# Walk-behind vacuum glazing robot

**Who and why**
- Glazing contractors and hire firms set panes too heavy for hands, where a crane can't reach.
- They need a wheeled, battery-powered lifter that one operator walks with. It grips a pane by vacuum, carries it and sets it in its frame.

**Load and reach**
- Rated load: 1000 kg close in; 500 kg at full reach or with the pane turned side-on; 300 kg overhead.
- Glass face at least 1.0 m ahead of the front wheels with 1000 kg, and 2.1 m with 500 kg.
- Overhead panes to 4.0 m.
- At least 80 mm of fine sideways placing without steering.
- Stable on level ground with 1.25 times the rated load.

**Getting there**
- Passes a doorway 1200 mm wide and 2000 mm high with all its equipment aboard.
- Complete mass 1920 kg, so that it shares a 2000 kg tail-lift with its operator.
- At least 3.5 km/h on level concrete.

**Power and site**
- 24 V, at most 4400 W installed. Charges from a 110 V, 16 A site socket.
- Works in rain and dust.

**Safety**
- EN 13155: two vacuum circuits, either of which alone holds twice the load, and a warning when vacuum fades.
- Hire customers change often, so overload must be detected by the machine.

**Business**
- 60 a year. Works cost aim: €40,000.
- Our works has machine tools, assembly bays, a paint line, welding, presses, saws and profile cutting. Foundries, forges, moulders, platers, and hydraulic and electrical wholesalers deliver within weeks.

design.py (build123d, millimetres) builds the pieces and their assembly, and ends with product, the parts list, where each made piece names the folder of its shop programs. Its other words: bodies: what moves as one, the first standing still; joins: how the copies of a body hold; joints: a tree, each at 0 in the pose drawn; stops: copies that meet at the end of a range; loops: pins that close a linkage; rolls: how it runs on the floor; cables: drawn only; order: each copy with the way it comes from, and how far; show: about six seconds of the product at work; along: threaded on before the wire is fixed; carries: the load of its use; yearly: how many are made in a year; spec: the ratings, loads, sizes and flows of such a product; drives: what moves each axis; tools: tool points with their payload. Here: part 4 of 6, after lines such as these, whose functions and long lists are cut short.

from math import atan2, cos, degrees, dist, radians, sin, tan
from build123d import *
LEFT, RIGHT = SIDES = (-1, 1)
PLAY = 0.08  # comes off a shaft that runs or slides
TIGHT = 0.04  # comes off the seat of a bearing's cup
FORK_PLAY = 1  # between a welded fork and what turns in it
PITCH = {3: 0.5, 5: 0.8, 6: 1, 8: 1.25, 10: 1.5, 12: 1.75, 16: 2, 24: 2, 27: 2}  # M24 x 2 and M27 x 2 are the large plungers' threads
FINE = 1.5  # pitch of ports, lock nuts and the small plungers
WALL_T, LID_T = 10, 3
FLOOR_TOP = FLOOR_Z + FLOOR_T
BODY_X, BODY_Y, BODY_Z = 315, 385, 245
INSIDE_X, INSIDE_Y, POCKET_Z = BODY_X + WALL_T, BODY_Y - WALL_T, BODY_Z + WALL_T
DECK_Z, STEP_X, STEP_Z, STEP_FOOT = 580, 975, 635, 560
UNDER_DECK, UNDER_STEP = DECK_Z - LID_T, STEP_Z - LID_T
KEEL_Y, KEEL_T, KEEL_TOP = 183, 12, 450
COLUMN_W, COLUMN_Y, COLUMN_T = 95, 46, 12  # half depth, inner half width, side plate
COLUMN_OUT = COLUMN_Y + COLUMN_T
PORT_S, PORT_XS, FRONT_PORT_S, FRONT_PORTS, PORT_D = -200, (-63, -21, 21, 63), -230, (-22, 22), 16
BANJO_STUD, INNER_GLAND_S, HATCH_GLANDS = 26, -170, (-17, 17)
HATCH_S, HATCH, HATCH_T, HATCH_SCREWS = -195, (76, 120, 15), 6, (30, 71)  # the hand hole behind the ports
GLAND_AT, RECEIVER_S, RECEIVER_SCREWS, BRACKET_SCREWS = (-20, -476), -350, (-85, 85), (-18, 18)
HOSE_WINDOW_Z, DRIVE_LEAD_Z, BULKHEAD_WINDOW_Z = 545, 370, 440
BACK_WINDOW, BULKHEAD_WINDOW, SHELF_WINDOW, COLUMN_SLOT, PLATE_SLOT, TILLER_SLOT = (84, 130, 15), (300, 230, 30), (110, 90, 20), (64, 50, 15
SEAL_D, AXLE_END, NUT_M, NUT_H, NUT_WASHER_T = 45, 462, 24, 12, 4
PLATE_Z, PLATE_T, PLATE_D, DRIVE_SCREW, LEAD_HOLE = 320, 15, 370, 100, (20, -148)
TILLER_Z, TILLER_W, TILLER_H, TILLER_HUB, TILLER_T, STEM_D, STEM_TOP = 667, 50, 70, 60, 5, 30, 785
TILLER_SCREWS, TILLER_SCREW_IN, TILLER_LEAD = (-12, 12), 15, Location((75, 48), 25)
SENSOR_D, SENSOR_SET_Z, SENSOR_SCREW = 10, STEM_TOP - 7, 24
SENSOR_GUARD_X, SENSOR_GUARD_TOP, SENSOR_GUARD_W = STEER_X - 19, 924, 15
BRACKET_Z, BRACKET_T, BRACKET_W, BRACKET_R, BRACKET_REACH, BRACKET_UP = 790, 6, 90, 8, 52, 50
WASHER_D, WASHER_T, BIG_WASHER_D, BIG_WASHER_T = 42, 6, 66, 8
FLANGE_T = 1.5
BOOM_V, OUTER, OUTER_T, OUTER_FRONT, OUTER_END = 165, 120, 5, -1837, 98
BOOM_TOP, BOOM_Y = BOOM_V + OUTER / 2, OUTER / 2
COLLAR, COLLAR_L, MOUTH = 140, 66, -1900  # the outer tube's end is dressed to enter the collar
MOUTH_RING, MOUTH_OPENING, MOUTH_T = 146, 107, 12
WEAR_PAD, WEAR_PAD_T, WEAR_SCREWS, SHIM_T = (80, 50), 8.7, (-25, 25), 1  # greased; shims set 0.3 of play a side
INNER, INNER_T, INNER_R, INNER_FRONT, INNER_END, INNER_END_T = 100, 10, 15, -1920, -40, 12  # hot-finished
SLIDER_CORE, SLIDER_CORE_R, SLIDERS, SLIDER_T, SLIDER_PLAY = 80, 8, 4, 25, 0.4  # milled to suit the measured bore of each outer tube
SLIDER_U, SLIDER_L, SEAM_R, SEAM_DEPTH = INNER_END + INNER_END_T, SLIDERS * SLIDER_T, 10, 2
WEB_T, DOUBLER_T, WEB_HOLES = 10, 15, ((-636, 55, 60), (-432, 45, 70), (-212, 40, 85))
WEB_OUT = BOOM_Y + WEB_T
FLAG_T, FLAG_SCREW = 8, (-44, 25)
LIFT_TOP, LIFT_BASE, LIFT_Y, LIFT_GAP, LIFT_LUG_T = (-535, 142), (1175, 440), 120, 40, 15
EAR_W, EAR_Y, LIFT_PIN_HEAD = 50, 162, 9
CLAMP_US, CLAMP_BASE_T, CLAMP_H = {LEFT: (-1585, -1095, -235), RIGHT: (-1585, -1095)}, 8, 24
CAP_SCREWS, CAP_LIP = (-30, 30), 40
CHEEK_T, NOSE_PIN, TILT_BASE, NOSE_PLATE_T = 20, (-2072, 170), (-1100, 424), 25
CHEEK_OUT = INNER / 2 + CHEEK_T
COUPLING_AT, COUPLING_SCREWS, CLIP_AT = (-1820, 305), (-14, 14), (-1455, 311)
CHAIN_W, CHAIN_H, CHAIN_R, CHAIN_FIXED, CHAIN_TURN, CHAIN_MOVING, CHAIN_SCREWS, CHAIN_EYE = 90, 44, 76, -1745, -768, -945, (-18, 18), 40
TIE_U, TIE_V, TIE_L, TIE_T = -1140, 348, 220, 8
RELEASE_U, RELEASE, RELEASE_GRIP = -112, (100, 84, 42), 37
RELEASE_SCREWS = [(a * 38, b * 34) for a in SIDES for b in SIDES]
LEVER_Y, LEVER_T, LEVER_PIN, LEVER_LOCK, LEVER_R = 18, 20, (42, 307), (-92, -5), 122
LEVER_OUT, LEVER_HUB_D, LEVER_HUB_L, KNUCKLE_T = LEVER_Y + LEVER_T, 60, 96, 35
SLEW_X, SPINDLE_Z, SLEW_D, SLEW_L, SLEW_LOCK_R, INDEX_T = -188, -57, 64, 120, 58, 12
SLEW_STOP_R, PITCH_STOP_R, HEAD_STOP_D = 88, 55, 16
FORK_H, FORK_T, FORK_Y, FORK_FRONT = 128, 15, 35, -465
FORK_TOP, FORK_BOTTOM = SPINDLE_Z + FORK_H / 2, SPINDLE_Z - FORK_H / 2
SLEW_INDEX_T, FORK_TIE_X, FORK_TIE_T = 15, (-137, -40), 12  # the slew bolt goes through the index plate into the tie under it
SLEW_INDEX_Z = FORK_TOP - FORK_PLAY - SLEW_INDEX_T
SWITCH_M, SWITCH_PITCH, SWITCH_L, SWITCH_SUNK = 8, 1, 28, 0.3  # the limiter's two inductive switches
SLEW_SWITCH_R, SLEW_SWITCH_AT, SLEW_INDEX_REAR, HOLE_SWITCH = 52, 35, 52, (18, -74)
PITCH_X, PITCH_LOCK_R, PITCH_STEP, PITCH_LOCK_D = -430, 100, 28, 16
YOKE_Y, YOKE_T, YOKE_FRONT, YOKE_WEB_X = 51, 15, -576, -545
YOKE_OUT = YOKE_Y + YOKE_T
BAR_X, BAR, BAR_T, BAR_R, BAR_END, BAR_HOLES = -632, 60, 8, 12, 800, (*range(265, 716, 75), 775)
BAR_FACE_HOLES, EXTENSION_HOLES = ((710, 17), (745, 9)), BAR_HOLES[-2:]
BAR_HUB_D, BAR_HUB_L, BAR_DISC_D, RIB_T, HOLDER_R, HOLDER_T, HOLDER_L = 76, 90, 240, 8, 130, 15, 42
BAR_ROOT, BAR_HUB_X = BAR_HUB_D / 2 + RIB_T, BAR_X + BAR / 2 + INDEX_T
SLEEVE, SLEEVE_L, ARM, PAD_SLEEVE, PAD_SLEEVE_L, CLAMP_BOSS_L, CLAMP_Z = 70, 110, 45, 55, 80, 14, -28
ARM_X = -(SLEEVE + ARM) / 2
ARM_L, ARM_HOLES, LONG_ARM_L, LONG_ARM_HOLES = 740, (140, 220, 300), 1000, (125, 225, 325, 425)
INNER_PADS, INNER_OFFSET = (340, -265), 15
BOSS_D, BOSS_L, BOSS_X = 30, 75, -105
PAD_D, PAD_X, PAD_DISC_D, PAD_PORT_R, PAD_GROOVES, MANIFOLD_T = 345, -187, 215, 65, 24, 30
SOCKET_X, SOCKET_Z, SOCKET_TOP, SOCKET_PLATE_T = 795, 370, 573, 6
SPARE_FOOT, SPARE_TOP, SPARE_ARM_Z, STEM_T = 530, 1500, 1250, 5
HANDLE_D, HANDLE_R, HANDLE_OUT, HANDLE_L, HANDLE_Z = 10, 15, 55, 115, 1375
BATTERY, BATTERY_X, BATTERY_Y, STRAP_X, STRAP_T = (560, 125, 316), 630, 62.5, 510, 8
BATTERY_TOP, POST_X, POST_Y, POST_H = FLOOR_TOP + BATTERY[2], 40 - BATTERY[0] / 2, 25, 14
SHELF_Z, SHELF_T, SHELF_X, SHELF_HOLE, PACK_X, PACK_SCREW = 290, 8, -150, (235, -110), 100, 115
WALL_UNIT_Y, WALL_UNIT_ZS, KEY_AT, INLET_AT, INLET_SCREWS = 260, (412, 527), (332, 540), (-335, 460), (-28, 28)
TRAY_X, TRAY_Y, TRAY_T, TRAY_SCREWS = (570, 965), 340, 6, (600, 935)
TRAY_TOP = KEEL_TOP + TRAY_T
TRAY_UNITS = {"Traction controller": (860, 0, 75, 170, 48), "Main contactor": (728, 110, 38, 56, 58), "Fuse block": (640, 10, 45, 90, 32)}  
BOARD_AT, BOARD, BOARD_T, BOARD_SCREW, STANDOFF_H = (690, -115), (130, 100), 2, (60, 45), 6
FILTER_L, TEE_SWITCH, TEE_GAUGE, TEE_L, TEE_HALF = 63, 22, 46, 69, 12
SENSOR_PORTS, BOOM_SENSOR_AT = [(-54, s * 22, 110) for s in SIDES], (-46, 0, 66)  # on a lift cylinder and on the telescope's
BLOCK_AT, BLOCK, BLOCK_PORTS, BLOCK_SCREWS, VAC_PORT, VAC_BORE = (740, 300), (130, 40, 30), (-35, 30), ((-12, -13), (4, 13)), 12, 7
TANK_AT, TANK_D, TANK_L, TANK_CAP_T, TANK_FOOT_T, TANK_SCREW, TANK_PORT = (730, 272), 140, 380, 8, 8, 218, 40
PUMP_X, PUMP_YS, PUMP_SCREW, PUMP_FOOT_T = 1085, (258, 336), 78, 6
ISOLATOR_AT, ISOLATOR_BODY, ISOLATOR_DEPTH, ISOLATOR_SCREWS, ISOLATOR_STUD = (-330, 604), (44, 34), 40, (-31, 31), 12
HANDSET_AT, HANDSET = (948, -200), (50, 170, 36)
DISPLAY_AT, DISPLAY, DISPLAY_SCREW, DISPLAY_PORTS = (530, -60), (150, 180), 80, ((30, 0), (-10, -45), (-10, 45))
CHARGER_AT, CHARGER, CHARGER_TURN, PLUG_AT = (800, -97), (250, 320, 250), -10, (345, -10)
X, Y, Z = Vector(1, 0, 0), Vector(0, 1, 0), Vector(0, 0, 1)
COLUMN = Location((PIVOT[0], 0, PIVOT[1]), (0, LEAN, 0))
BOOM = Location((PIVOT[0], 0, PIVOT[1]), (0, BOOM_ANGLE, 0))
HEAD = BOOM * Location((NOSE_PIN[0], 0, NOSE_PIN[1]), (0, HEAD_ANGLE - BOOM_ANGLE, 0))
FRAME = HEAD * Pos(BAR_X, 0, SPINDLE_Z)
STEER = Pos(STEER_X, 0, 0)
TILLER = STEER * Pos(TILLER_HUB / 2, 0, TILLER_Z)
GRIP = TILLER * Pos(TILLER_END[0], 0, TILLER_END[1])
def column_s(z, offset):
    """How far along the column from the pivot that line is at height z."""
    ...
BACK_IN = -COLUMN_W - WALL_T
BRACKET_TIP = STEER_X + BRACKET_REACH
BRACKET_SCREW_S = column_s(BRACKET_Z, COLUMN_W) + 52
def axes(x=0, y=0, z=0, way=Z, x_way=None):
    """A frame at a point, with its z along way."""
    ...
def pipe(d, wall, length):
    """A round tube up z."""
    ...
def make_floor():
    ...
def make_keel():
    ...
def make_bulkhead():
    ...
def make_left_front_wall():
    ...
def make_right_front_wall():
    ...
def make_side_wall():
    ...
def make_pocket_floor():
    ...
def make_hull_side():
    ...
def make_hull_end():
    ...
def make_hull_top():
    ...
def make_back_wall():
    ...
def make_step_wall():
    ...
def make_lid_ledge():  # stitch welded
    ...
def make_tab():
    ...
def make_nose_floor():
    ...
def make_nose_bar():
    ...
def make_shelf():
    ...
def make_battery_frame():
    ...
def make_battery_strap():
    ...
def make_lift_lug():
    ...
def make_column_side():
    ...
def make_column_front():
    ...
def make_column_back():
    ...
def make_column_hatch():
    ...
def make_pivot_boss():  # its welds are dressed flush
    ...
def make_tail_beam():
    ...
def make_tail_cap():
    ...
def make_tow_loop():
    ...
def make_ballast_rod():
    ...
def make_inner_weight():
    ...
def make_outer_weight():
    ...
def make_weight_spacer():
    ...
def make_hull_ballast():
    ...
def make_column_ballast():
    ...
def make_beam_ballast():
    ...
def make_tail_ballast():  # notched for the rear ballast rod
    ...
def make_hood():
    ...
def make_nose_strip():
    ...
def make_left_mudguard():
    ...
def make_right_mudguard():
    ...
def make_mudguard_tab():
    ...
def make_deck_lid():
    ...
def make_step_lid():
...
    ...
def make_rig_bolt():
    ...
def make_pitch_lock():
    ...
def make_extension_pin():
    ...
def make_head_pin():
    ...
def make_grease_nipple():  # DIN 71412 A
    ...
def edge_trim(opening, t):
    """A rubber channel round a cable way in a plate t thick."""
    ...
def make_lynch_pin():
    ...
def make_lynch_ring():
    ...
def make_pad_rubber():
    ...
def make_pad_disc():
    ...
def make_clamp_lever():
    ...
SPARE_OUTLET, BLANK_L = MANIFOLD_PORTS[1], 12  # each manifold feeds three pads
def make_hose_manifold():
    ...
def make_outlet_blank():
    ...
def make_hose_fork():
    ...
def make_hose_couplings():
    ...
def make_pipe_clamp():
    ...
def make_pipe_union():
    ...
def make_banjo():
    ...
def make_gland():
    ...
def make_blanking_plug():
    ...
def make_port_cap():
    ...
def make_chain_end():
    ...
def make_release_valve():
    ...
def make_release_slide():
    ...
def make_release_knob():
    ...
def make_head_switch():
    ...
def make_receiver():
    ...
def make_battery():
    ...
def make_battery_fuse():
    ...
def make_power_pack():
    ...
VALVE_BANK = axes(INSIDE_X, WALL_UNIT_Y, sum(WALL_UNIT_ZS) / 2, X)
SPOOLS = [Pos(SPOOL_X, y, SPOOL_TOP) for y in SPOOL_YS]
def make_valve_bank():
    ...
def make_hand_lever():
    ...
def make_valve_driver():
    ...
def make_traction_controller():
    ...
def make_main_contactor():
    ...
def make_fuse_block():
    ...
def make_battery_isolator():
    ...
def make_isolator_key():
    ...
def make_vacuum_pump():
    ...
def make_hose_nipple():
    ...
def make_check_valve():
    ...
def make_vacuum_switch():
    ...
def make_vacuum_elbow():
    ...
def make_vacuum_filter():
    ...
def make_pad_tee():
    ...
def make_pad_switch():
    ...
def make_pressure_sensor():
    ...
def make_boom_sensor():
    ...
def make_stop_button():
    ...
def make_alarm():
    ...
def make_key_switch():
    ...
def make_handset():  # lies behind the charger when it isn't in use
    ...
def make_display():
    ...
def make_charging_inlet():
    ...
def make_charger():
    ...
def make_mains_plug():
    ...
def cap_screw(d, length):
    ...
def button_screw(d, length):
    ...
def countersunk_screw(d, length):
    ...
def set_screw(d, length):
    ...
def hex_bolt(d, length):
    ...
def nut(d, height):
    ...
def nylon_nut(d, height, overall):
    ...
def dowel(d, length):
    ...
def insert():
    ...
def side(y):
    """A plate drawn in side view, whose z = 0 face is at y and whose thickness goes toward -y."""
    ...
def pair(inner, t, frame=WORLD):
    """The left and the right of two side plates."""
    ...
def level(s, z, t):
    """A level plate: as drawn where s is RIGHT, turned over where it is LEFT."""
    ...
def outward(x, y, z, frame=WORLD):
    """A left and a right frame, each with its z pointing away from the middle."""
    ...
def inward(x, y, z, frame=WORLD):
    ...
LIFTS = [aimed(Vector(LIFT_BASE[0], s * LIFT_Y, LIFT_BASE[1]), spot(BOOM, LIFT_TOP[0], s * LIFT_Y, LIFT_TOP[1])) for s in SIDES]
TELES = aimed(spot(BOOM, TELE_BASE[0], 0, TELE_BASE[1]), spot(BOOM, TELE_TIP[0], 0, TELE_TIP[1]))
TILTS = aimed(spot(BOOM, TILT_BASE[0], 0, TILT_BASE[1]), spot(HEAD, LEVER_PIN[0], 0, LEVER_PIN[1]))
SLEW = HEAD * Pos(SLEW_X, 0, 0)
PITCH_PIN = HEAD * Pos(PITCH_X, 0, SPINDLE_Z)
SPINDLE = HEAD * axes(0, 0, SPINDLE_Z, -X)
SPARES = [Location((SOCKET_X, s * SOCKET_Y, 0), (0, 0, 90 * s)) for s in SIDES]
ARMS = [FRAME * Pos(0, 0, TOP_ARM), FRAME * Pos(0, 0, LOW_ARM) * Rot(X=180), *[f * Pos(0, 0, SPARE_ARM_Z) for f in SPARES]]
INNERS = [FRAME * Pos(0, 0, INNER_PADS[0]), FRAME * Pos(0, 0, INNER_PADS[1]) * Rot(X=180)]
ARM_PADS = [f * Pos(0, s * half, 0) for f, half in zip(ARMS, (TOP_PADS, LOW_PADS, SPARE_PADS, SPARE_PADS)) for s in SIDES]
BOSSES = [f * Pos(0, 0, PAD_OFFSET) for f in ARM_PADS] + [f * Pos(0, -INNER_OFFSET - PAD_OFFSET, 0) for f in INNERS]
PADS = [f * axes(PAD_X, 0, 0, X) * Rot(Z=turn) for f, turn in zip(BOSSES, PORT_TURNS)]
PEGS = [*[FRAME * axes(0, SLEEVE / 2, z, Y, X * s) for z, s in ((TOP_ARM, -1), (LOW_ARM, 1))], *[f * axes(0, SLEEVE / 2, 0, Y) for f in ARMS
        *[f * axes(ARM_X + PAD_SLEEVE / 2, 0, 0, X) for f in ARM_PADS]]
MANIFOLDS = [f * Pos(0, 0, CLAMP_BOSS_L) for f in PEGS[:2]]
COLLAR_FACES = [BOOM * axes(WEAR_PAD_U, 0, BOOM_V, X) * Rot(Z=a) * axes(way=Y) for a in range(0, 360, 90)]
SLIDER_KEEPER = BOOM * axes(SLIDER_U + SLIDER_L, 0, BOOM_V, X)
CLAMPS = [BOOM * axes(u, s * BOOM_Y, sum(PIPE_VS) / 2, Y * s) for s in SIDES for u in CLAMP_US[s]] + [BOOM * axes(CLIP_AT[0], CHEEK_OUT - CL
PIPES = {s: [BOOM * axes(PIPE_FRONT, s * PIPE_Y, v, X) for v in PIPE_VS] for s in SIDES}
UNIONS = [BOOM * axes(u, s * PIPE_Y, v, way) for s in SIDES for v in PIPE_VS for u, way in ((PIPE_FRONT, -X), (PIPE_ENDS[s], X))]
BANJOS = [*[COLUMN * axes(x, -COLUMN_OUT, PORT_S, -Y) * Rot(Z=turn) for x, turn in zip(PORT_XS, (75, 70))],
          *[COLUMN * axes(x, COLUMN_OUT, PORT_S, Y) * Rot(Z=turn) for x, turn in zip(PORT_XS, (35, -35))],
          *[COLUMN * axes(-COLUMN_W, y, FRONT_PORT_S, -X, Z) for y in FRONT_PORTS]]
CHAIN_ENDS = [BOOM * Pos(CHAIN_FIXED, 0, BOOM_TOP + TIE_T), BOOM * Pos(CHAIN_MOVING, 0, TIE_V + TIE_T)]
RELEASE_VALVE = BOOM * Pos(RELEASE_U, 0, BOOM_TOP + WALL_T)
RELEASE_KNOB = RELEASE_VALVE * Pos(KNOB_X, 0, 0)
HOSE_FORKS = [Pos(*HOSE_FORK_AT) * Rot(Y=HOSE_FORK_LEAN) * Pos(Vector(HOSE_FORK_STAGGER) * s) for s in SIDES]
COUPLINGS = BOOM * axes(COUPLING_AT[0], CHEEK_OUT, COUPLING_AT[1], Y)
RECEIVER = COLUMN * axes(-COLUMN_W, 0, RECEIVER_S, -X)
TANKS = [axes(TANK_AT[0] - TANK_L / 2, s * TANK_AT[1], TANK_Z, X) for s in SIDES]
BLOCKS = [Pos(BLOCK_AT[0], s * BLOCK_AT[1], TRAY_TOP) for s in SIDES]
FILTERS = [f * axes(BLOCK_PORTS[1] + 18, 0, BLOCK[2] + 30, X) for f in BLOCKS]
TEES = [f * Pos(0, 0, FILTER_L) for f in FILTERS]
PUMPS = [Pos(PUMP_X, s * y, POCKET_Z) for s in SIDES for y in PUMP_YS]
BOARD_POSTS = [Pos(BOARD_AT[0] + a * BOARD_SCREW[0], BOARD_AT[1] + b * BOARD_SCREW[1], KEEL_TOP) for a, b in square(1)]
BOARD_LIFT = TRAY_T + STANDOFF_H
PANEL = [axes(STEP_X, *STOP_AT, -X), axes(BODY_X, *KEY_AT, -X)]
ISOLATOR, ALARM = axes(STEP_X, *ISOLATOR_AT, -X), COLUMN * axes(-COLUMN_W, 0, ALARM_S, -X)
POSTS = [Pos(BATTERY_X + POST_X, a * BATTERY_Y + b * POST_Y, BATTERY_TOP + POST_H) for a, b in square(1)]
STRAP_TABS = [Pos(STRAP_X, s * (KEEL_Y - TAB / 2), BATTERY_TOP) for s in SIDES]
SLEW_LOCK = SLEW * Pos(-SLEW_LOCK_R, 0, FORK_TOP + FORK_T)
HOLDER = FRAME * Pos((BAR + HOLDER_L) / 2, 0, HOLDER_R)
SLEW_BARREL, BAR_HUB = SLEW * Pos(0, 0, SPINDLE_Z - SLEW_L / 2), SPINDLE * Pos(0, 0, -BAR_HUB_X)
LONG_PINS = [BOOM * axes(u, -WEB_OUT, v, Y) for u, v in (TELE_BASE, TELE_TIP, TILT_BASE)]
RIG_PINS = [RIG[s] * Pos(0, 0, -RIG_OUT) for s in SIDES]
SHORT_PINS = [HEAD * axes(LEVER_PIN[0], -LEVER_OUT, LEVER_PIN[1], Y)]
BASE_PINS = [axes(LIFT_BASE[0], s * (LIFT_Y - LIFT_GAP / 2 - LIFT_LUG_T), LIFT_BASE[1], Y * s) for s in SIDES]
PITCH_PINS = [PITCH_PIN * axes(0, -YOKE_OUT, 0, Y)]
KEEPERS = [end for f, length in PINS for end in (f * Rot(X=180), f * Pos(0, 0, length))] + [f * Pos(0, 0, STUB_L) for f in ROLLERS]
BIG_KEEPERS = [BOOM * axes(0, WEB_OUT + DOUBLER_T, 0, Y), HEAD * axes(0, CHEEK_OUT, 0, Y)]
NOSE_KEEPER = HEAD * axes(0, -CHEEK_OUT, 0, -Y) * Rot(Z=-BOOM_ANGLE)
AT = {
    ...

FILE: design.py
    "Tiller top": [TILLER * Pos(0, 0, TILLER_H - LID_T)],
    "Tiller belly": [TILLER],
    "Tiller dowel": [STEER * axes(0, -TILLER_W / 2, TILLER_Z + TILLER_H / 2, Y)],
    "Tiller hub screw": [STEER * axes(-(STEM_D - PLAY) / 2 - 16, 0, TILLER_Z + TILLER_H / 2, -X)],
    "Tiller head": [GRIP],
    "Belly button": [GRIP],
    "Butterfly": pair(54, 26, GRIP * Pos(180, 0, 12)),
    "Tiller screw": [f for z in TILLER_SCREWS for f in outward(-TILLER_SCREW_IN, TILLER_W / 2, z, GRIP)],
    "Sensor bracket": [Pos(BRACKET_TIP, 0, BRACKET_Z) * Rot(Z=180)],
    "Bracket rib": pair(BRACKET_W / 2 - 2 * BRACKET_T, BRACKET_T),
    "Sensor guard": [side(SENSOR_GUARD_W / 2)],
    "Bracket screw": [COLUMN * axes(COLUMN_W + BRACKET_T, y, BRACKET_SCREW_S, X) for y in BRACKET_SCREWS],
    "Angle sensor": [STEER * Pos(0, 0, BRACKET_Z + BRACKET_T)],
    "Sensor shaft": [STEER * Pos(0, 0, STEM_TOP - 12)],
    "Sensor set screw": [STEER * axes(0, (SENSOR_D - TIGHT) / 2 + 10, SENSOR_SET_Z, Y)],
    "Sensor screw": [STEER * Pos(0, s * SENSOR_SCREW, BRACKET_Z + BRACKET_T + 6) for s in SIDES],
    # Boom
    "Outer tube": [BOOM * axes(OUTER_FRONT, 0, BOOM_V, X)],
    "Collar": [BOOM * axes(MOUTH + MOUTH_T, 0, BOOM_V, X)],
    "Mouth ring": [BOOM * axes(MOUTH, 0, BOOM_V, X)],
    "Wear pad": [f * Pos(0, 0, BOOM_Y - SHIM_T - WEAR_PAD_T) for f in COLLAR_FACES],
    "Pad insert": [f * Pos(x, 0, BOOM_Y - SHIM_T) for f in COLLAR_FACES for x in WEAR_SCREWS],
    "Pad shim": [f * Pos(0, 0, BOOM_Y - SHIM_T) for f in COLLAR_FACES],
    "Pad screw": [f * Pos(x, 0, COLLAR / 2) for f in COLLAR_FACES for x in WEAR_SCREWS],
    "Boom web": pair(BOOM_Y, WEB_T, BOOM),
    "Boom doubler": pair(WEB_OUT, DOUBLER_T, BOOM),
    "Lift ear": [BOOM * axes(LIFT_TOP[0] - s * EAR_W / 2, 0, 0, X * s, Y * s) for s in SIDES],
    "Boom cap": [BOOM * Pos(OUTER_END - CAP_LIP, 0, BOOM_TOP)],
    "Cap screw": [BOOM * Pos(OUTER_END - CAP_LIP / 2, y, BOOM_TOP + LID_T) for y in CAP_SCREWS],
    "Valve pad": [RELEASE_VALVE * Pos(0, 0, -WALL_T)],
    "Release valve": [RELEASE_VALVE],
    "Release slide": [RELEASE_VALVE],
    "Release knob": [RELEASE_KNOB],
    "Valve screw": [RELEASE_VALVE * Pos(*at, RELEASE_GRIP) for at in RELEASE_SCREWS],
    "Chain pad": [CHAIN_ENDS[0] * Pos(0, 0, -TIE_T)],
    "Chain end": CHAIN_ENDS,
    "Chain screw": [f * Pos(0, y, 3) for f in CHAIN_ENDS for y in CHAIN_SCREWS],
    "Clamp base": CLAMPS[:-1],
    "Pipe clamp": [f * Pos(0, 0, CLAMP_BASE_T) for f in CLAMPS],
    "Clamp screw": [f * Pos(0, 0, CLAMP_BASE_T + CLAMP_H) for f in CLAMPS],
    "Oil pipe": PIPES[LEFT],
    "Vacuum pipe": PIPES[RIGHT],
    "Pipe union": UNIONS,
    "Inner tube": [BOOM * axes(INNER_FRONT, 0, BOOM_V, X)],
    "Inner end": [BOOM * axes(INNER_END, 0, BOOM_V, X)],
    "Slider core": [BOOM * axes(SLIDER_U, 0, BOOM_V, X)],
    "Slider": [BOOM * axes(SLIDER_U + i * SLIDER_T, 0, BOOM_V, X) for i in range(SLIDERS)],
    "Slider keeper": [SLIDER_KEEPER],
    "Nose plate": [BOOM * axes(INNER_FRONT, 0, BOOM_V - 5, -X)],
    "Cheek": pair(INNER / 2, CHEEK_T, BOOM),
    "Cheek tie": [BOOM * Pos(TIE_U + TIE_L / 2, 0, TIE_V)],
    "Hose couplings": [COUPLINGS],
    "Hose fork": HOSE_FORKS,
    "Coupling screw": [COUPLINGS * Pos(u, 0, 26) for u in COUPLING_SCREWS],
    # Cylinders and pins
    "Lift barrel": [f for f, _ in LIFTS],
    "Lift rod": [f for _, f in LIFTS],
    "Lift eye": [f for _, f in LIFTS],
    "Pressure sensor": [f * axes(*at, Y * s) for f, _ in LIFTS for at, s in zip(SENSOR_PORTS, SIDES)],
    "Telescope barrel": [TELES[0]],
    "Telescope rod": [TELES[1]],
    "Telescope eye": [TELES[1]],
    "Boom sensor": [TELES[0] * axes(*BOOM_SENSOR_AT, -X)],
    "Tilt barrel": [TILTS[0]],
    "Tilt rod": [TILTS[1]],
    "Tilt eye": [TILTS[1]],
    "Long pin": LONG_PINS,
    "Rig pin": RIG_PINS,
    "Short pin": SHORT_PINS,
    "Lift base pin": BASE_PINS,
    "Pitch pin": PITCH_PINS,
    "Pin washer": KEEPERS,
    "Pin screw": [f * Pos(0, 0, WASHER_T) for f in KEEPERS],
    "Lift top pin": outward(LIFT_TOP[0], WEB_OUT, LIFT_TOP[1], BOOM),
    "Lift pin screw": outward(LIFT_TOP[0], EAR_Y + LIFT_PIN_HEAD, LIFT_TOP[1], BOOM),
    "Pivot pin": [BOOM * axes(0, -WEB_OUT - DOUBLER_T - FLAG_T - 6, 0, Y)],
    "Pivot flag": [BOOM * side(-WEB_OUT - DOUBLER_T)],
    "Flag screw": [BOOM * axes(FLAG_SCREW[0], -WEB_OUT - DOUBLER_T - FLAG_T, FLAG_SCREW[1], -Y)],
    "Pivot bush": inward(0, COLUMN_OUT + FLANGE_T, 0, COLUMN),
    "Nose pin": [HEAD * axes(0, -CHEEK_OUT, 0, Y)],
    "Pivot washer": BIG_KEEPERS,
    "Nose keeper": [NOSE_KEEPER],
    "Pivot screw": [*[f * Pos(0, 0, BIG_WASHER_T) for f in BIG_KEEPERS], *[f * Pos(0, 0, WALL_T) for f in (SLIDER_KEEPER, NOSE_KEEPER)]],
    # Head
    "Lever": pair(LEVER_Y, LEVER_T, HEAD),
    "Lever hub": [HEAD * axes(0, -LEVER_HUB_L / 2, 0, Y) * Rot(Z=90)],
    "Nose bush": inward(0, LEVER_HUB_L / 2 + FLANGE_T, 0, HEAD),
    "Knuckle": [HEAD * side(KNUCKLE_T / 2)],
    "Knuckle stop": [HEAD * axes(KNUCKLE_STOP[0], -35, KNUCKLE_STOP[1], Y)],
    "Head pin": [HEAD * axes(LEVER_LOCK[0], LEVER_OUT + 8, LEVER_LOCK[1], -Y)],
    "Head hole switch": [HEAD * axes(HOLE_SWITCH[0], LEVER_Y + SWITCH_SUNK, HOLE_SWITCH[1], Y)],
    "Slew switch": [SLEW * axes(*SLEW_SWITCH, SLEW_INDEX_Z + SLEW_INDEX_T - SWITCH_SUNK, -Z)],
    "Switch nut": [HEAD * axes(HOLE_SWITCH[0], LEVER_OUT, HOLE_SWITCH[1], Y), SLEW * axes(*SLEW_SWITCH, SLEW_INDEX_Z, -Z)],
    "Slew barrel": [SLEW_BARREL],
    "Slew index": [SLEW * Pos(0, 0, SLEW_INDEX_Z)],
    "Slew bush": [SLEW * axes(z=FORK_TOP - FORK_PLAY / 2, way=-Z), SLEW * Pos(0, 0, FORK_BOTTOM + FORK_PLAY / 2)],
    "Fork top": [SLEW * Pos(0, 0, FORK_TOP)],
    "Slew stop": [SLEW * axes(-SLEW_STOP_R, 0, FORK_TOP + FORK_T, -Z)],
    "Fork bottom": [SLEW * Pos(0, 0, FORK_BOTTOM - FORK_T)],
    "Fork side": pair(FORK_Y, FORK_T, PITCH_PIN),
    "Fork tie": [SLEW * Pos(0, 0, SLEW_INDEX_Z - FORK_PLAY - FORK_TIE_T)],
    "Slew pin": [SLEW * Pos(0, 0, FORK_BOTTOM - FORK_T - 33)],
    "Slew washer": [SLEW * axes(z=FORK_BOTTOM - FORK_T, way=-Z)],
    "Slew nut": [SLEW * axes(z=FORK_BOTTOM - FORK_T - z, way=-Z) for z in (NUT_WASHER_T, NUT_WASHER_T + NUT_H)],
    "Slew plunger": [SLEW_LOCK],
    "Slew bolt": [SLEW_LOCK],
    "Yoke cheek": pair(YOKE_Y, YOKE_T, PITCH_PIN),
    "Pitch stop": inward(PITCH_STOP_R, YOKE_OUT, 0, PITCH_PIN),
    "Yoke web": [HEAD * axes(YOKE_WEB_X, 0, SPINDLE_Z, X)],
    "Notched disc": [SPINDLE * Pos(0, 0, -YOKE_FRONT)],
    "Spindle": [SPINDLE * Pos(0, 0, -SPINDLE_X)],
    "Pitch lock": [PITCH_PIN * axes(PITCH_LOCK_R, YOKE_OUT + 10, 0, -Y)],
    "Thrust washer": [SPINDLE * Pos(0, 0, -SPINDLE_SHOULDER)],
    # Pad frame and extension arms
    "Bar hub": [BAR_HUB],
    "Spindle bush": [SPINDLE * Pos(0, 0, -BAR_HUB_X - FLANGE_T), SPINDLE * axes(z=BAR_HUB_L - BAR_HUB_X + FLANGE_T, way=-Z)],
    "Bar disc": [BAR_HUB],
    "Bar rib": [FRAME * level(s, s * (BAR_ROOT - RIB_T / 2) - RIB_T / 2, RIB_T) for s in (1, -1)],
    "Half bar": [FRAME * Rot(X=a) * Pos(0, 0, BAR_ROOT) for a in (0, 180)],
    "Bar strap": [FRAME * axes(-BAR / 2, 0, 0, -X)],
    "Plunger holder": [HOLDER],
    "Rotation plunger": [HOLDER * Pos(0, 0, HOLDER_T)],
    "Rotation bolt": [HOLDER * Pos(0, 0, HOLDER_T)],
    "Bar sleeve": [f * Pos(0, 0, -SLEEVE_L / 2) for f in ARMS + INNERS],
    "Clamp boss": [f * axes(SLEEVE / 2, 0, CLAMP_Z, X) for f in ARMS[:2] + INNERS] + PEGS,
    "Clamp lever": [f * axes(BAR / 2, 0, CLAMP_Z, X) for f in ARMS[:2] + INNERS],
    "Cross arm": [f * axes(ARM_X, -ARM_L / 2, 0, Y) for f in ARMS[:2]],
    "Long arm": [f * axes(ARM_X, -LONG_ARM_L / 2, 0, Y) for f in ARMS[2:]],
    "Pad sleeve": [*[f * axes(ARM_X, -PAD_SLEEVE_L / 2, 0, Y) for f in ARM_PADS], *[f * Pos(-(SLEEVE + PAD_SLEEVE) / 2, -INNER_OFFSET, -PAD_SLEEVE_L / 2) for f in INNERS]],
    "Pad boss": [f * axes(BOSS_X, 0, 0, X) for f in BOSSES],
    "Peg screw": [f * Pos(0, 0, CLAMP_BOSS_L) for f in PEGS[2:]],
    "Pad rubber": PADS,
    "Pad disc": PADS,
    "Pad nut": [f * axes(BOSS_X + BOSS_L, 0, 0, X) for f in BOSSES],
    "Hose manifold": MANIFOLDS,
    "Manifold bolt": [f * Pos(0, 0, MANIFOLD_T) for f in MANIFOLDS],
    "Outlet blank": [f * Pos(*SPARE_OUTLET, MANIFOLD_T) for f in MANIFOLDS],
    "Extension pin": [FRAME * axes(0, -way * (BAR / 2 + 8), s * z, Y * way) for z, way in zip(EXTENSION_HOLES, SIDES) for s in (1, -1)],
    "Extension stem": [f * Pos(0, 0, SPARE_FOOT) for f in SPARES],
    "Extension spigot": [f * Pos(0, 0, SOCKET_Z) for f in SPARES],
    "Spigot sleeve": [f * Pos(0, 0, SPARE_FOOT) for f in SPARES],
    "Handle": [f * axes(BAR / 2, 0, HANDLE_Z, Y, Z) for f in SPARES],
    # Hydraulic supply
    "Power pack": [Pos(PACK_X, 0, SHELF_Z + SHELF_T)],
    "Pack screw": [Pos(PACK_X, s * PACK_SCREW, SHELF_Z + SHELF_T + 8) for s in SIDES],
    "Valve bank": [VALVE_BANK],
    "Hand lever": [f * Pos(0, 0, -9) for f in SPOOLS],
    "Valve driver": [axes(INSIDE_X, -WALL_UNIT_Y, sum(WALL_UNIT_ZS) / 2, X)],
    "Wall screw": [axes(BODY_X, s * WALL_UNIT_Y, z, -X) for s in SIDES for z in WALL_UNIT_ZS],
    "Banjo": BANJOS,
    "Port cap": [f for x in PORT_XS[2:] for f in outward(x, COLUMN_OUT, PORT_S, COLUMN)],
    "Blanking plug": [COLUMN * axes(GLAND_AT[0], COLUMN_OUT, GLAND_AT[1], Y)],
    # Vacuum plant
    "Tank shell": TANKS,
    "Tank head": [f * Pos(0, 0, -TANK_CAP_T) for f in TANKS],
    "Tank end": [f * Pos(0, 0, TANK_L) for f in TANKS],
    "Tank foot": [Pos(TANK_AT[0], s * TANK_AT[1], POCKET_Z) for s in SIDES],
    "Tank screw": [Pos(TANK_AT[0] + k * TANK_SCREW, s * TANK_AT[1], POCKET_Z + TANK_FOOT_T) for s in SIDES for k in SIDES],
    "Vacuum pump": PUMPS,
    "Pump screw": [f * Pos(s * PUMP_SCREW, 0, PUMP_FOOT_T) for f in PUMPS for s in SIDES],
    "Vacuum block": BLOCKS,
    "Block screw": [f * Pos(x, y, BLOCK[2]) for f in BLOCKS for x, y in BLOCK_SCREWS],
    "Hose nipple": [f * axes(0, TANK_PORT, -TANK_CAP_T, -Z) for f in TANKS] + [f * axes(-BLOCK[0] / 2, 0, BLOCK[2] / 2, -X) for f in BLOCKS],
    "Check valve": [f * axes(BLOCK[0] / 2, 0, BLOCK[2] / 2, X) for f in BLOCKS],
    "Vacuum switch": [f * Pos(BLOCK_PORTS[0], 0, BLOCK[2]) for f in BLOCKS],
    "Vacuum elbow": [f * Pos(BLOCK_PORTS[1], 0, BLOCK[2]) for f in BLOCKS],
    "Vacuum filter": FILTERS,
    "Pad tee": TEES,
    "Pad switch": [f * axes(0, TEE_HALF, TEE_SWITCH, Y) for f in TEES],
    # Electrics
    "Battery": [Pos(BATTERY_X, s * BATTERY_Y, FLOOR_TOP) for s in SIDES],
    "Battery fuse": POSTS[3:],
    "Battery strap": [Pos(STRAP_X, 0, BATTERY_TOP)],
    "Strap screw": [f * Pos(0, 0, STRAP_T) for f in STRAP_TABS],
    "Tray": [Pos(0, 0, KEEL_TOP)],
    "Tray screw": [Pos(x, s * (KEEL_Y + KEEL_T / 2), TRAY_TOP) for x in TRAY_SCREWS for s in SIDES],
    "Traction controller": [Pos(*TRAY_UNITS["Traction controller"][:2], TRAY_TOP)],
    "Main contactor": [Pos(*TRAY_UNITS["Main contactor"][:2], TRAY_TOP)],
    "Fuse block": [Pos(*TRAY_UNITS["Fuse block"][:2], TRAY_TOP)],
    "Unit screw": [Pos(x, y + s * half, TRAY_TOP + 5) for x, y, half, *_ in TRAY_UNITS.values() for s in SIDES],
    "Relay board": [Pos(*BOARD_AT, KEEL_TOP + BOARD_LIFT)],
    "Standoff": BOARD_POSTS,

    "Board screw": [f * Pos(0, 0, BOARD_LIFT + BOARD_T) for f in BOARD_POSTS],
    "Receiver": [RECEIVER],
    "Receiver screw": [RECEIVER * Pos(0, s, 4) for s in RECEIVER_SCREWS],
    "Back wall trim": [COLUMN * axes(BACK_IN, 0, column_s(HOSE_WINDOW_Z, BACK_IN), X)],
    "Bulkhead trim": [axes(BODY_X, 0, BULKHEAD_WINDOW_Z, X)],
    "Shelf trim": [Pos(*SHELF_HOLE, SHELF_Z)],
    "Column trim": [COLUMN * axes(COLUMN_W - WALL_T, 0, column_s(DRIVE_LEAD_Z, COLUMN_W), X)],
    "Plate trim": [STEER * Pos(*LEAD_HOLE, PLATE_Z)],
    "Tiller trim": [TILLER * side(TILLER_T - TILLER_W / 2) * TILLER_LEAD],
    "Gland": [COLUMN * axes(GLAND_AT[0], -COLUMN_OUT, GLAND_AT[1], -Y), COLUMN * axes(-COLUMN_W, 0, INNER_GLAND_S, -X, Z),
              *[COLUMN * axes(COLUMN_W + HATCH_T, y, INNER_GLAND_S, X) for y in HATCH_GLANDS]],
    "Stop button": PANEL[:1],
    "Key switch": PANEL[1:],
    "Panel nut": [f * axes(z=-WALL_T, way=-Z) for f in PANEL],
    "Alarm": [ALARM],
    "Battery isolator": [ISOLATOR],
    "Isolator key": [ISOLATOR * Rot(Z=90)],
    "Isolator screw": [ISOLATOR * Pos(y, 0, 5) for y in ISOLATOR_SCREWS],
    "Display": [Pos(*DISPLAY_AT, DECK_Z)],
    "Display screw": [Pos(DISPLAY_AT[0], DISPLAY_AT[1] + s * DISPLAY_SCREW, DECK_Z + 5) for s in SIDES],
    "Display nut": [axes(DISPLAY_AT[0], DISPLAY_AT[1] + s * DISPLAY_SCREW, UNDER_DECK, -Z) for s in SIDES],
    "Charging inlet": [axes(BODY_X, *INLET_AT, -X)],
    "Inlet screw": [axes(BODY_X - 5, INLET_AT[0], INLET_AT[1] + z, -X) for z in INLET_SCREWS],
    "Charger": [Location((*CHARGER_AT, DECK_Z), (0, 0, CHARGER_TURN))],
    "Mains plug": [axes(*PLUG_AT, DECK_Z + 27, X)],
    "Handset": [Pos(*HANDSET_AT, DECK_Z)],
}


def copies(piece, name):
    return [place * piece for place in AT[name]]


if __name__ == "__main__":
    assembly = Compound(children=[
        *copies(make_floor(), "Floor"),  # Floor
        *copies(make_keel(), "Keel"),  # Keel
        *copies(make_bulkhead(), "Bulkhead"),  # Bulkhead
        *copies(make_left_front_wall(), "Left front wall"),  # Left front wall
        *copies(make_right_front_wall(), "Right front wall"),  # Right front wall
        *copies(make_side_wall(), "Side wall"),  # Side wall
        *copies(make_pocket_floor(), "Pocket floor"),  # Pocket floor
        *copies(make_hull_side(), "Hull side"),  # Hull side
        *copies(make_hull_end(), "Hull end"),  # Hull end
        *copies(make_hull_top(), "Hull top"),  # Hull top
        *copies(make_back_wall(), "Back wall"),  # Back wall
        *copies(make_step_wall(), "Step wall"),  # Step wall
        *copies(make_lid_ledge(), "Lid ledge"),  # Lid ledge
        *copies(make_tab(), "Tab"),  # Tab
        *copies(make_nose_floor(), "Nose floor"),  # Nose floor
        *copies(make_nose_bar(), "Nose bar"),  # Nose bar
        *copies(make_shelf(), "Shelf"),  # Shelf
        *copies(make_battery_frame(), "Battery frame"),  # Battery frame
        *copies(make_lift_lug(), "Lift lug"),  # Lift lug
        *copies(make_column_side(), "Column side"),  # Column side
        *copies(make_column_front(), "Column front"),  # Column front
        *copies(make_column_back(), "Column back"),  # Column back
        *copies(make_column_hatch(), "Column hatch"),  # Column hatch
        *copies(button_screw(6, 16), "Hatch screw"),  # Hatch screw
        *copies(button_screw(5, 6), "Column screw"),  # Column screw
        *copies(make_pivot_boss(), "Pivot boss"),  # Pivot boss
        *copies(make_tail_beam(), "Tail beam"),  # Tail beam
        *copies(make_tail_cap(), "Tail cap"),  # Tail cap
        *copies(make_tow_loop(), "Tow loop"),  # Tow loop
        *copies(make_ballast_rod(), "Ballast rod"),  # Ballast rod
        *copies(make_hull_ballast(), "Hull ballast"),  # Hull ballast
        *copies(make_column_ballast(), "Column ballast"),  # Column ballast
        *copies(make_beam_ballast(), "Beam ballast"),  # Beam ballast
        *copies(make_tail_ballast(), "Tail ballast"),  # Tail ballast
        *copies(make_steering_tube(), "Steering tube"),  # Steering tube
        *copies(make_steering_stop(), "Steering stop"),  # Steering stop
        *copies(make_upper_rig_lug(), "Upper rig lug"),  # Upper rig lug
        *copies(make_lower_rig_lug(), "Lower rig lug"),  # Lower rig lug
        *copies(make_hood(), "Hood"),  # Hood
        *copies(make_nose_strip(), "Nose strip"),  # Nose strip
        *copies(button_screw(8, 20), "Strip screw"),  # Strip screw
        *copies(make_left_mudguard(), "Left mudguard"),  # Left mudguard
        *copies(make_right_mudguard(), "Right mudguard"),  # Right mudguard
        *copies(make_mudguard_tab(), "Mudguard tab"),  # Mudguard tab
        *copies(button_screw(8, 20), "Mudguard screw"),  # Mudguard screw
        *copies(make_deck_lid(), "Deck lid"),  # Deck lid
        *copies(make_step_lid(), "Step lid"),  # Step lid
        *copies(button_screw(6, 12), "Lid screw"),  # Lid screw
        *copies(make_inner_weight(), "Inner weight"),  # Inner weight
        *copies(make_outer_weight(), "Outer weight"),  # Outer weight
        *copies(make_weight_spacer(), "Weight spacer"),  # Weight spacer
        *copies(set_screw(8, 10), "Spacer screw"),  # Spacer screw
        *copies(make_lynch_pin(), "Lynch pin"),  # Lynch pin
        *copies(make_lynch_ring(), "Lynch ring"),  # Lynch ring
        *copies(make_socket_plate(), "Socket plate"),  # Socket plate
        *copies(make_socket(), "Socket"),  # Socket
        *copies(make_socket_liner(), "Socket liner"),  # Socket liner
        *copies(make_socket_floor(), "Socket floor"),  # Socket floor
        *copies(hex_bolt(10, 16), "Socket screw"),  # Socket screw
        *copies(make_axle(), "Axle"),  # Axle
        *copies(make_axle_housing(), "Axle housing"),  # Axle housing
        *copies(make_axle_bush(), "Axle bush"),  # Axle bush
        *copies(make_axle_wiper(), "Axle wiper"),  # Axle wiper
        *copies(make_grease_nipple(), "Grease nipple"),  # Grease nipple
        *copies(cap_screw(10, 25), "Housing screw"),  # Housing screw
        *copies(make_shift_lug(), "Shift lug"),  # Shift lug
        *copies(dowel(12, 100), "Lug dowel"),  # Lug dowel
        *copies(make_shift_barrel(), "Shift barrel"),  # Shift barrel
        *copies(make_shift_rod(), "Shift rod"),  # Shift rod
        *copies(cap_screw(10, 30), "Shift screw"),  # Shift screw
        *copies(nylon_nut(16, 14.8, 19.6), "Shift nut"),  # Shift nut
        *copies(make_hub(), "Hub"),  # Hub
        *copies(make_hub_cone(), "Hub cone"),  # Hub cone
        *copies(make_hub_cup(), "Hub cup"),  # Hub cup
        *copies(make_hub_seal(), "Hub seal"),  # Hub seal
        *copies(pipe(44, 9.5, NUT_WASHER_T), "Hub washer"),  # Hub washer
        *copies(nut(24, 12), "Hub nut"),  # Hub nut
        *copies(make_hub_cap(), "Hub cap"),  # Hub cap
        *copies(make_rim(), "Rim"),  # Rim
        *copies(make_tyre(), "Tyre"),  # Tyre
        *copies(hex_bolt(12, 20), "Wheel bolt"),  # Wheel bolt
        *copies(make_rig_head(), "Rig head"),  # Rig head
        *copies(make_rig_tube(), "Rig tube"),  # Rig tube
        *copies(make_rig_cap(), "Rig cap"),  # Rig cap
        *copies(make_roller_stub(), "Roller stub"),  # Roller stub
        *copies(make_roller(), "Roller"),  # Roller
        *copies(dowel(12, 80), "Rig stop"),  # Rig stop
        *copies(make_rig_plunger(), "Rig plunger"),  # Rig plunger
        *copies(make_rig_bolt(), "Rig bolt"),  # Rig bolt
        *copies(make_drive_plate(), "Drive plate"),  # Drive plate
        *copies(make_steering_shaft(), "Steering shaft"),  # Steering shaft
        *copies(make_stop_peg(), "Stop peg"),  # Stop peg
        *copies(make_steering_cone(), "Steering cone"),  # Steering cone
        *copies(make_steering_cup(), "Steering cup"),  # Steering cup
        *copies(make_steering_seal(), "Steering seal"),  # Steering seal
        *copies(make_seal_sleeve(), "Seal sleeve"),  # Seal sleeve
        *copies(make_locknut(), "Locknut"),  # Locknut
        *copies(make_drive_housing(), "Drive housing"),  # Drive housing
        *copies(make_drive_motor(), "Drive motor"),  # Drive motor
        *copies(make_drive_brake(), "Drive brake"),  # Drive brake
        *copies(make_drive_wheel(), "Drive wheel"),  # Drive wheel
        *copies(hex_bolt(12, 30), "Drive screw"),  # Drive screw
        *copies(make_tiller_hub(), "Tiller hub"),  # Tiller hub
        *copies(make_tiller_side(), "Tiller side"),  # Tiller side
        *copies(make_tiller_top(), "Tiller top"),  # Tiller top
        *copies(make_tiller_belly(), "Tiller belly"),  # Tiller belly
        *copies(dowel(10, 50), "Tiller dowel"),  # Tiller dowel
        *copies(hex_bolt(8, 16), "Tiller hub screw"),  # Tiller hub screw
        *copies(make_tiller_head(), "Tiller head"),  # Tiller head
        *copies(make_belly_button(), "Belly button"),  # Belly button
        *copies(make_butterfly(), "Butterfly"),  # Butterfly
        *copies(button_screw(6, 20), "Tiller screw"),  # Tiller screw
        *copies(make_sensor_bracket(), "Sensor bracket"),  # Sensor bracket
        *copies(make_bracket_rib(), "Bracket rib"),  # Bracket rib
        *copies(make_sensor_guard(), "Sensor guard"),  # Sensor guard
        *copies(cap_screw(8, 16), "Bracket screw"),  # Bracket screw
        *copies(make_angle_sensor(), "Angle sensor"),  # Angle sensor
        *copies(make_sensor_shaft(), "Sensor shaft"),  # Sensor shaft
        *copies(set_screw(6, 10), "Sensor set screw"),  # Sensor set screw
        *copies(cap_screw(6, 12), "Sensor screw"),  # Sensor screw
        *copies(make_outer_tube(), "Outer tube"),  # Outer tube
        *copies(make_collar(), "Collar"),  # Collar
        *copies(make_mouth_ring(), "Mouth ring"),  # Mouth ring
        *copies(make_wear_pad(), "Wear pad"),  # Wear pad
        *copies(insert(), "Pad insert"),  # Pad insert
        *copies(make_pad_shim(), "Pad shim"),  # Pad shim
        *copies(button_screw(6, 16), "Pad screw"),  # Pad screw
        *copies(make_boom_web(), "Boom web"),  # Boom web
        *copies(make_boom_doubler(), "Boom doubler"),  # Boom doubler
        *copies(make_lift_ear(), "Lift ear"),  # Lift ear
        *copies(make_boom_cap(), "Boom cap"),  # Boom cap
        *copies(button_screw(5, 8), "Cap screw"),  # Cap screw
        *copies(make_valve_pad(), "Valve pad"),  # Valve pad
        *copies(make_release_valve(), "Release valve"),  # Release valve
        *copies(make_release_slide(), "Release slide"),  # Release slide
        *copies(make_release_knob(), "Release knob"),  # Release knob
        *copies(cap_screw(6, 45), "Valve screw"),  # Valve screw
        *copies(make_chain_pad(), "Chain pad"),  # Chain pad
        *copies(make_chain_end(), "Chain end"),  # Chain end
        *copies(cap_screw(6, 10), "Chain screw"),  # Chain screw
        *copies(make_clamp_base(), "Clamp base"),  # Clamp base
        *copies(make_pipe_clamp(), "Pipe clamp"),  # Pipe clamp
        *copies(cap_screw(6, 30), "Clamp screw"),  # Clamp screw
        *copies(make_oil_pipe(), "Oil pipe"),  # Oil pipe
        *copies(make_vacuum_pipe(), "Vacuum pipe"),  # Vacuum pipe
        *copies(make_pipe_union(), "Pipe union"),  # Pipe union
        *copies(make_inner_tube(), "Inner tube"),  # Inner tube
        *copies(make_inner_end(), "Inner end"),  # Inner end
        *copies(make_slider_core(), "Slider core"),  # Slider core
        *copies(make_slider(), "Slider"),  # Slider
        *copies(make_slider_keeper(), "Slider keeper"),  # Slider keeper
        *copies(make_nose_plate(), "Nose plate"),  # Nose plate
        *copies(make_cheek(), "Cheek"),  # Cheek
        *copies(make_cheek_tie(), "Cheek tie"),  # Cheek tie
        *copies(make_hose_couplings(), "Hose couplings"),  # Hose couplings
        *copies(make_hose_fork(), "Hose fork"),  # Hose fork
        *copies(cap_screw(6, 35), "Coupling screw"),  # Coupling screw
        *copies(make_lift_barrel(), "Lift barrel"),  # Lift barrel
        *copies(make_lift_rod(), "Lift rod"),  # Lift rod
        *copies(make_lift_eye(), "Lift eye"),  # Lift eye
        *copies(make_pressure_sensor(), "Pressure sensor"),  # Pressure sensor
        *copies(make_telescope_barrel(), "Telescope barrel"),  # Telescope barrel
        *copies(make_telescope_rod(), "Telescope rod"),  # Telescope rod
        *copies(make_telescope_eye(), "Telescope eye"),  # Telescope eye
        *copies(make_boom_sensor(), "Boom sensor"),  # Boom sensor
        *copies(make_tilt_barrel(), "Tilt barrel"),  # Tilt barrel
        *copies(make_tilt_rod(), "Tilt rod"),  # Tilt rod
        *copies(make_tilt_eye(), "Tilt eye"),  # Tilt eye
        *copies(make_long_pin(), "Long pin"),  # Long pin
        *copies(make_rig_pin(), "Rig pin"),  # Rig pin
        *copies(make_short_pin(), "Short pin"),  # Short pin
        *copies(make_lift_base_pin(), "Lift base pin"),  # Lift base pin
        *copies(make_pitch_pin(), "Pitch pin"),  # Pitch pin
        *copies(make_pin_washer(), "Pin washer"),  # Pin washer
        *copies(countersunk_screw(8, 20), "Pin screw"),  # Pin screw
        *copies(make_lift_top_pin(), "Lift top pin"),  # Lift top pin
        *copies(countersunk_screw(10, 110), "Lift pin screw"),  # Lift pin screw
        *copies(make_pivot_pin(), "Pivot pin"),  # Pivot pin
        *copies(make_pivot_flag(), "Pivot flag"),  # Pivot flag
        *copies(cap_screw(8, 20), "Flag screw"),  # Flag screw
        *copies(make_pivot_bush(), "Pivot bush"),  # Pivot bush
        *copies(make_nose_pin(), "Nose pin"),  # Nose pin
        *copies(make_pivot_washer(), "Pivot washer"),  # Pivot washer
        *copies(make_nose_keeper(), "Nose keeper"),  # Nose keeper
        *copies(countersunk_screw(12, 30), "Pivot screw"),  # Pivot screw
        *copies(make_lever(), "Lever"),  # Lever
        *copies(make_lever_hub(), "Lever hub"),  # Lever hub
        *copies(make_nose_bush(), "Nose bush"),  # Nose bush
        *copies(make_knuckle(), "Knuckle"),  # Knuckle
        *copies(dowel(16, 70), "Knuckle stop"),  # Knuckle stop
        *copies(make_head_pin(), "Head pin"),  # Head pin
        *copies(make_head_switch(), "Head hole switch"),  # Head hole switch
        *copies(make_head_switch(), "Slew switch"),  # Slew switch
        *copies(nut(SWITCH_M, 4), "Switch nut"),  # Switch nut
        *copies(make_slew_barrel(), "Slew barrel"),  # Slew barrel
        *copies(make_slew_index(), "Slew index"),  # Slew index
        *copies(make_slew_bush(), "Slew bush"),  # Slew bush
        *copies(make_fork_top(), "Fork top"),  # Fork top
        *copies(dowel(16, 30), "Slew stop"),  # Slew stop
        *copies(make_fork_bottom(), "Fork bottom"),  # Fork bottom
        *copies(make_fork_side(), "Fork side"),  # Fork side
        *copies(make_fork_tie(), "Fork tie"),  # Fork tie
        *copies(make_slew_pin(), "Slew pin"),  # Slew pin
        *copies(pipe(44, 9.5, NUT_WASHER_T), "Slew washer"),  # Slew washer
        *copies(nut(24, 12), "Slew nut"),  # Slew nut
        *copies(make_slew_plunger(), "Slew plunger"),  # Slew plunger
        *copies(make_slew_bolt(), "Slew bolt"),  # Slew bolt
        *copies(make_yoke_cheek(), "Yoke cheek"),  # Yoke cheek
        *copies(dowel(16, 30), "Pitch stop"),  # Pitch stop
        *copies(make_yoke_web(), "Yoke web"),  # Yoke web
        *copies(make_notched_disc(), "Notched disc"),  # Notched disc
        *copies(make_spindle(), "Spindle"),  # Spindle
        *copies(make_pitch_lock(), "Pitch lock"),  # Pitch lock
        *copies(make_thrust_washer(), "Thrust washer"),  # Thrust washer
        *copies(make_bar_hub(), "Bar hub"),  # Bar hub
        *copies(make_spindle_bush(), "Spindle bush"),  # Spindle bush
        *copies(make_bar_disc(), "Bar disc"),  # Bar disc
        *copies(make_bar_rib(), "Bar rib"),  # Bar rib
        *copies(make_half_bar(), "Half bar"),  # Half bar
        *copies(make_bar_strap(), "Bar strap"),  # Bar strap
        *copies(make_plunger_holder(), "Plunger holder"),  # Plunger holder
        *copies(make_rotation_plunger(), "Rotation plunger"),  # Rotation plunger
        *copies(make_rotation_bolt(), "Rotation bolt"),  # Rotation bolt
        *copies(make_bar_sleeve(), "Bar sleeve"),  # Bar sleeve
        *copies(make_clamp_boss(), "Clamp boss"),  # Clamp boss
        *copies(make_clamp_lever(), "Clamp lever"),  # Clamp lever
        *copies(make_cross_arm(), "Cross arm"),  # Cross arm
        *copies(make_long_arm(), "Long arm"),  # Long arm
        *copies(make_pad_sleeve(), "Pad sleeve"),  # Pad sleeve
        *copies(make_pad_boss(), "Pad boss"),  # Pad boss
        *copies(hex_bolt(10, 25), "Peg screw"),  # Peg screw
        *copies(make_pad_rubber(), "Pad rubber"),  # Pad rubber
        *copies(make_pad_disc(), "Pad disc"),  # Pad disc
        *copies(nylon_nut(16, 14.8, 19.6), "Pad nut"),  # Pad nut
        *copies(make_hose_manifold(), "Hose manifold"),  # Hose manifold
        *copies(hex_bolt(10, 55), "Manifold bolt"),  # Manifold bolt
        *copies(make_outlet_blank(), "Outlet blank"),  # Outlet blank
        *copies(make_extension_pin(), "Extension pin"),  # Extension pin
        *copies(make_extension_stem(), "Extension stem"),  # Extension stem
        *copies(make_extension_spigot(), "Extension spigot"),  # Extension spigot
        *copies(make_spigot_sleeve(), "Spigot sleeve"),  # Spigot sleeve
        *copies(make_handle(), "Handle"),  # Handle
        *copies(make_power_pack(), "Power pack"),  # Power pack
        *copies(cap_screw(8, 16), "Pack screw"),  # Pack screw
        *copies(make_valve_bank(), "Valve bank"),  # Valve bank
        *copies(make_hand_lever(), "Hand lever"),  # Hand lever
        *copies(make_valve_driver(), "Valve driver"),  # Valve driver
        *copies(button_screw(8, 20), "Wall screw"),  # Wall screw
        *copies(make_banjo(), "Banjo"),  # Banjo
        *copies(make_port_cap(), "Port cap"),  # Port cap
        *copies(make_blanking_plug(), "Blanking plug"),  # Blanking plug
        *copies(make_tank_shell(), "Tank shell"),  # Tank shell
        *copies(make_tank_head(), "Tank head"),  # Tank head
        *copies(make_tank_end(), "Tank end"),  # Tank end
        *copies(make_tank_foot(), "Tank foot"),  # Tank foot
        *copies(cap_screw(8, 16), "Tank screw"),  # Tank screw
        *copies(make_vacuum_pump(), "Vacuum pump"),  # Vacuum pump
        *copies(cap_screw(6, 12), "Pump screw"),  # Pump screw
        *copies(make_vacuum_block(), "Vacuum block"),  # Vacuum block
        *copies(cap_screw(5, 35), "Block screw"),  # Block screw
        *copies(make_hose_nipple(), "Hose nipple"),  # Hose nipple
        *copies(make_check_valve(), "Check valve"),  # Check valve
        *copies(make_vacuum_switch(), "Vacuum switch"),  # Vacuum switch
        *copies(make_vacuum_elbow(), "Vacuum elbow"),  # Vacuum elbow
        *copies(make_vacuum_filter(), "Vacuum filter"),  # Vacuum filter
        *copies(make_pad_tee(), "Pad tee"),  # Pad tee
        *copies(make_pad_switch(), "Pad switch"),  # Pad switch
        *copies(make_battery(), "Battery"),  # Battery
        *copies(make_battery_fuse(), "Battery fuse"),  # Battery fuse
        *copies(make_battery_strap(), "Battery strap"),  # Battery strap
        *copies(cap_screw(6, 16), "Strap screw"),  # Strap screw
        *copies(make_tray(), "Tray"),  # Tray
        *copies(cap_screw(6, 16), "Tray screw"),  # Tray screw
        *copies(make_traction_controller(), "Traction controller"),  # Traction controller
        *copies(make_main_contactor(), "Main contactor"),  # Main contactor
        *copies(make_fuse_block(), "Fuse block"),  # Fuse block
        *copies(cap_screw(6, 12), "Unit screw"),  # Unit screw
        *copies(make_relay_board(), "Relay board"),  # Relay board
        *copies(pipe(4.2, 0.6, BOARD_LIFT), "Standoff"),  # Standoff
        *copies(cap_screw(3, 8), "Board screw"),  # Board screw
        *copies(make_receiver(), "Receiver"),  # Receiver
        *copies(cap_screw(6, 12), "Receiver screw"),  # Receiver screw
        *copies(edge_trim(BACK_WINDOW, WALL_T), "Back wall trim"),  # Back wall trim
        *copies(edge_trim(BULKHEAD_WINDOW, WALL_T), "Bulkhead trim"),  # Bulkhead trim
        *copies(edge_trim(SHELF_WINDOW, SHELF_T), "Shelf trim"),  # Shelf trim
        *copies(edge_trim(COLUMN_SLOT, WALL_T), "Column trim"),  # Column trim
        *copies(edge_trim(PLATE_SLOT, PLATE_T), "Plate trim"),  # Plate trim
        *copies(edge_trim(TILLER_SLOT, TILLER_T), "Tiller trim"),  # Tiller trim
        *copies(make_gland(), "Gland"),  # Gland
        *copies(make_stop_button(), "Stop button"),  # Stop button
        *copies(make_alarm(), "Alarm"),  # Alarm
        *copies(make_key_switch(), "Key switch"),  # Key switch
        *copies(nut(20, 10), "Panel nut"),  # Panel nut
        *copies(make_battery_isolator(), "Battery isolator"),  # Battery isolator
        *copies(make_isolator_key(), "Isolator key"),  # Isolator key
        *copies(button_screw(6, 16), "Isolator screw"),  # Isolator screw
        *copies(make_display(), "Display"),  # Display
        *copies(button_screw(6, 16), "Display screw"),  # Display screw
        *copies(nylon_nut(6, 5.2, 7), "Display nut"),  # Display nut
        *copies(make_charging_inlet(), "Charging inlet"),  # Charging inlet
        *copies(button_screw(6, 12), "Inlet screw"),  # Inlet screw
        *copies(make_charger(), "Charger"),  # Charger
        *copies(make_mains_plug(), "Mains plug"),  # Mains plug
        *copies(make_handset(), "Handset"),  # Handset
    ])


def male(d, start, end, pitch=None):
    return {"male": True, "d": d, "pitch": pitch or PITCH[d], "from": list(start), "to": list(end)}


def female(d, start, end, pitch=None):
    return {**male(d, start, end, pitch), "male": False}


S235, S355, C45, CRMO, FREE = "mild steel S235", "structural steel S355", "steel C45", "alloy steel 42CrMo4", "free-cutting steel 11SMnPb30"
BRONZE, ALU, POM, DC01 = "phosphor bronze", "aluminium 6061-T6", "acetal (POM)", "steel DC01"
BLUE, RED, BLACK, GREY = "#0f2a96 paint", "#d01018 paint", "black paint", "#4a4c50 paint"
ZINC, CHROME, STEEL, BLACKENED, RUBBER = "zinc steel", "chrome", "steel", "blackened steel", "black rubber"
STUD, BEZEL = male(VAC_PORT, (0, 0, 0), (0, 0, -6), FINE), male(20, (0, 0, 0), (0, 0, -40), FINE)
WHEEL_UNIT = "solid rubber wheel 16x6-8 on steel rim, 5 holes"
DRIVE_UNIT = "wheel drive: motor 24 V 1.2 kW, gearbox 30:1, spring brake, polyurethane wheel 300x105"
TILLER_UNIT = "tiller control head 24 V with throttle and belly switch"
SHIFT_UNIT = "hydraulic cylinder 40/22 x 100, flange mounted"
LIFT_UNIT = "hydraulic cylinder 70/40 x 485 with load-holding valve"
TELESCOPE_UNIT = "hydraulic cylinder 63/45 x 1230 with load-holding valve and stroke sensor"
TILT_UNIT = "hydraulic cylinder 80/32 x 543 with load-holding valve"
PAD_UNIT = "vacuum pad 345 with stem M16 and elbow for 10 mm hose"
RELEASE_UNIT = "twin 3/2 hand slide valve for vacuum G1/4, locked at grip and at release by a pull-up knob, with two position switches 24 V"
ISOLATOR_UNIT = "battery isolator switch 24 V 250 A with key, flange mounted"
HEAD_SWITCH = {"bought": "inductive switch M8x1, 24 V, range 3 mm, make and break outputs, side lead", "finish": STEEL, "grams": 8,
               "threads": [male(SWITCH_M, (0, 0, SWITCH_L), (0, 0, 0), SWITCH_PITCH)]}
PIECES = {
    "Floor": {"folder": "floor", "material": S355, "finish": BLUE},
    "Keel": {"folder": "keel", "material": S355, "finish": BLUE},
    "Bulkhead": {"folder": "bulkhead", "material": S355, "finish": BLUE},
    "Left front wall": {"folder": "left_front_wall", "material": S355, "finish": BLUE},
    "Right front wall": {"folder": "right_front_wall", "material": S355, "finish": BLUE},
    "Side wall": {"folder": "side_wall", "material": S355, "finish": BLUE},
    "Pocket floor": {"folder": "pocket_floor", "material": S355, "finish": BLUE},
    "Hull side": {"folder": "hull_side", "material": S355, "finish": BLUE},
    "Hull end": {"folder": "hull_end", "material": S355, "finish": BLUE},
    "Hull top": {"folder": "hull_top", "material": S355, "finish": BLUE},
    "Back wall": {"folder": "back_wall", "material": S355, "finish": BLUE},
    "Step wall": {"folder": "step_wall", "material": S355, "finish": BLUE},
    "Lid ledge": {"folder": "lid_ledge", "material": S235, "finish": BLUE},
    "Tab": {"folder": "tab", "material": S235, "finish": BLUE},
    "Nose floor": {"folder": "nose_floor", "material": S235, "finish": BLUE},
    "Nose bar": {"folder": "nose_bar", "material": S355, "finish": BLUE},
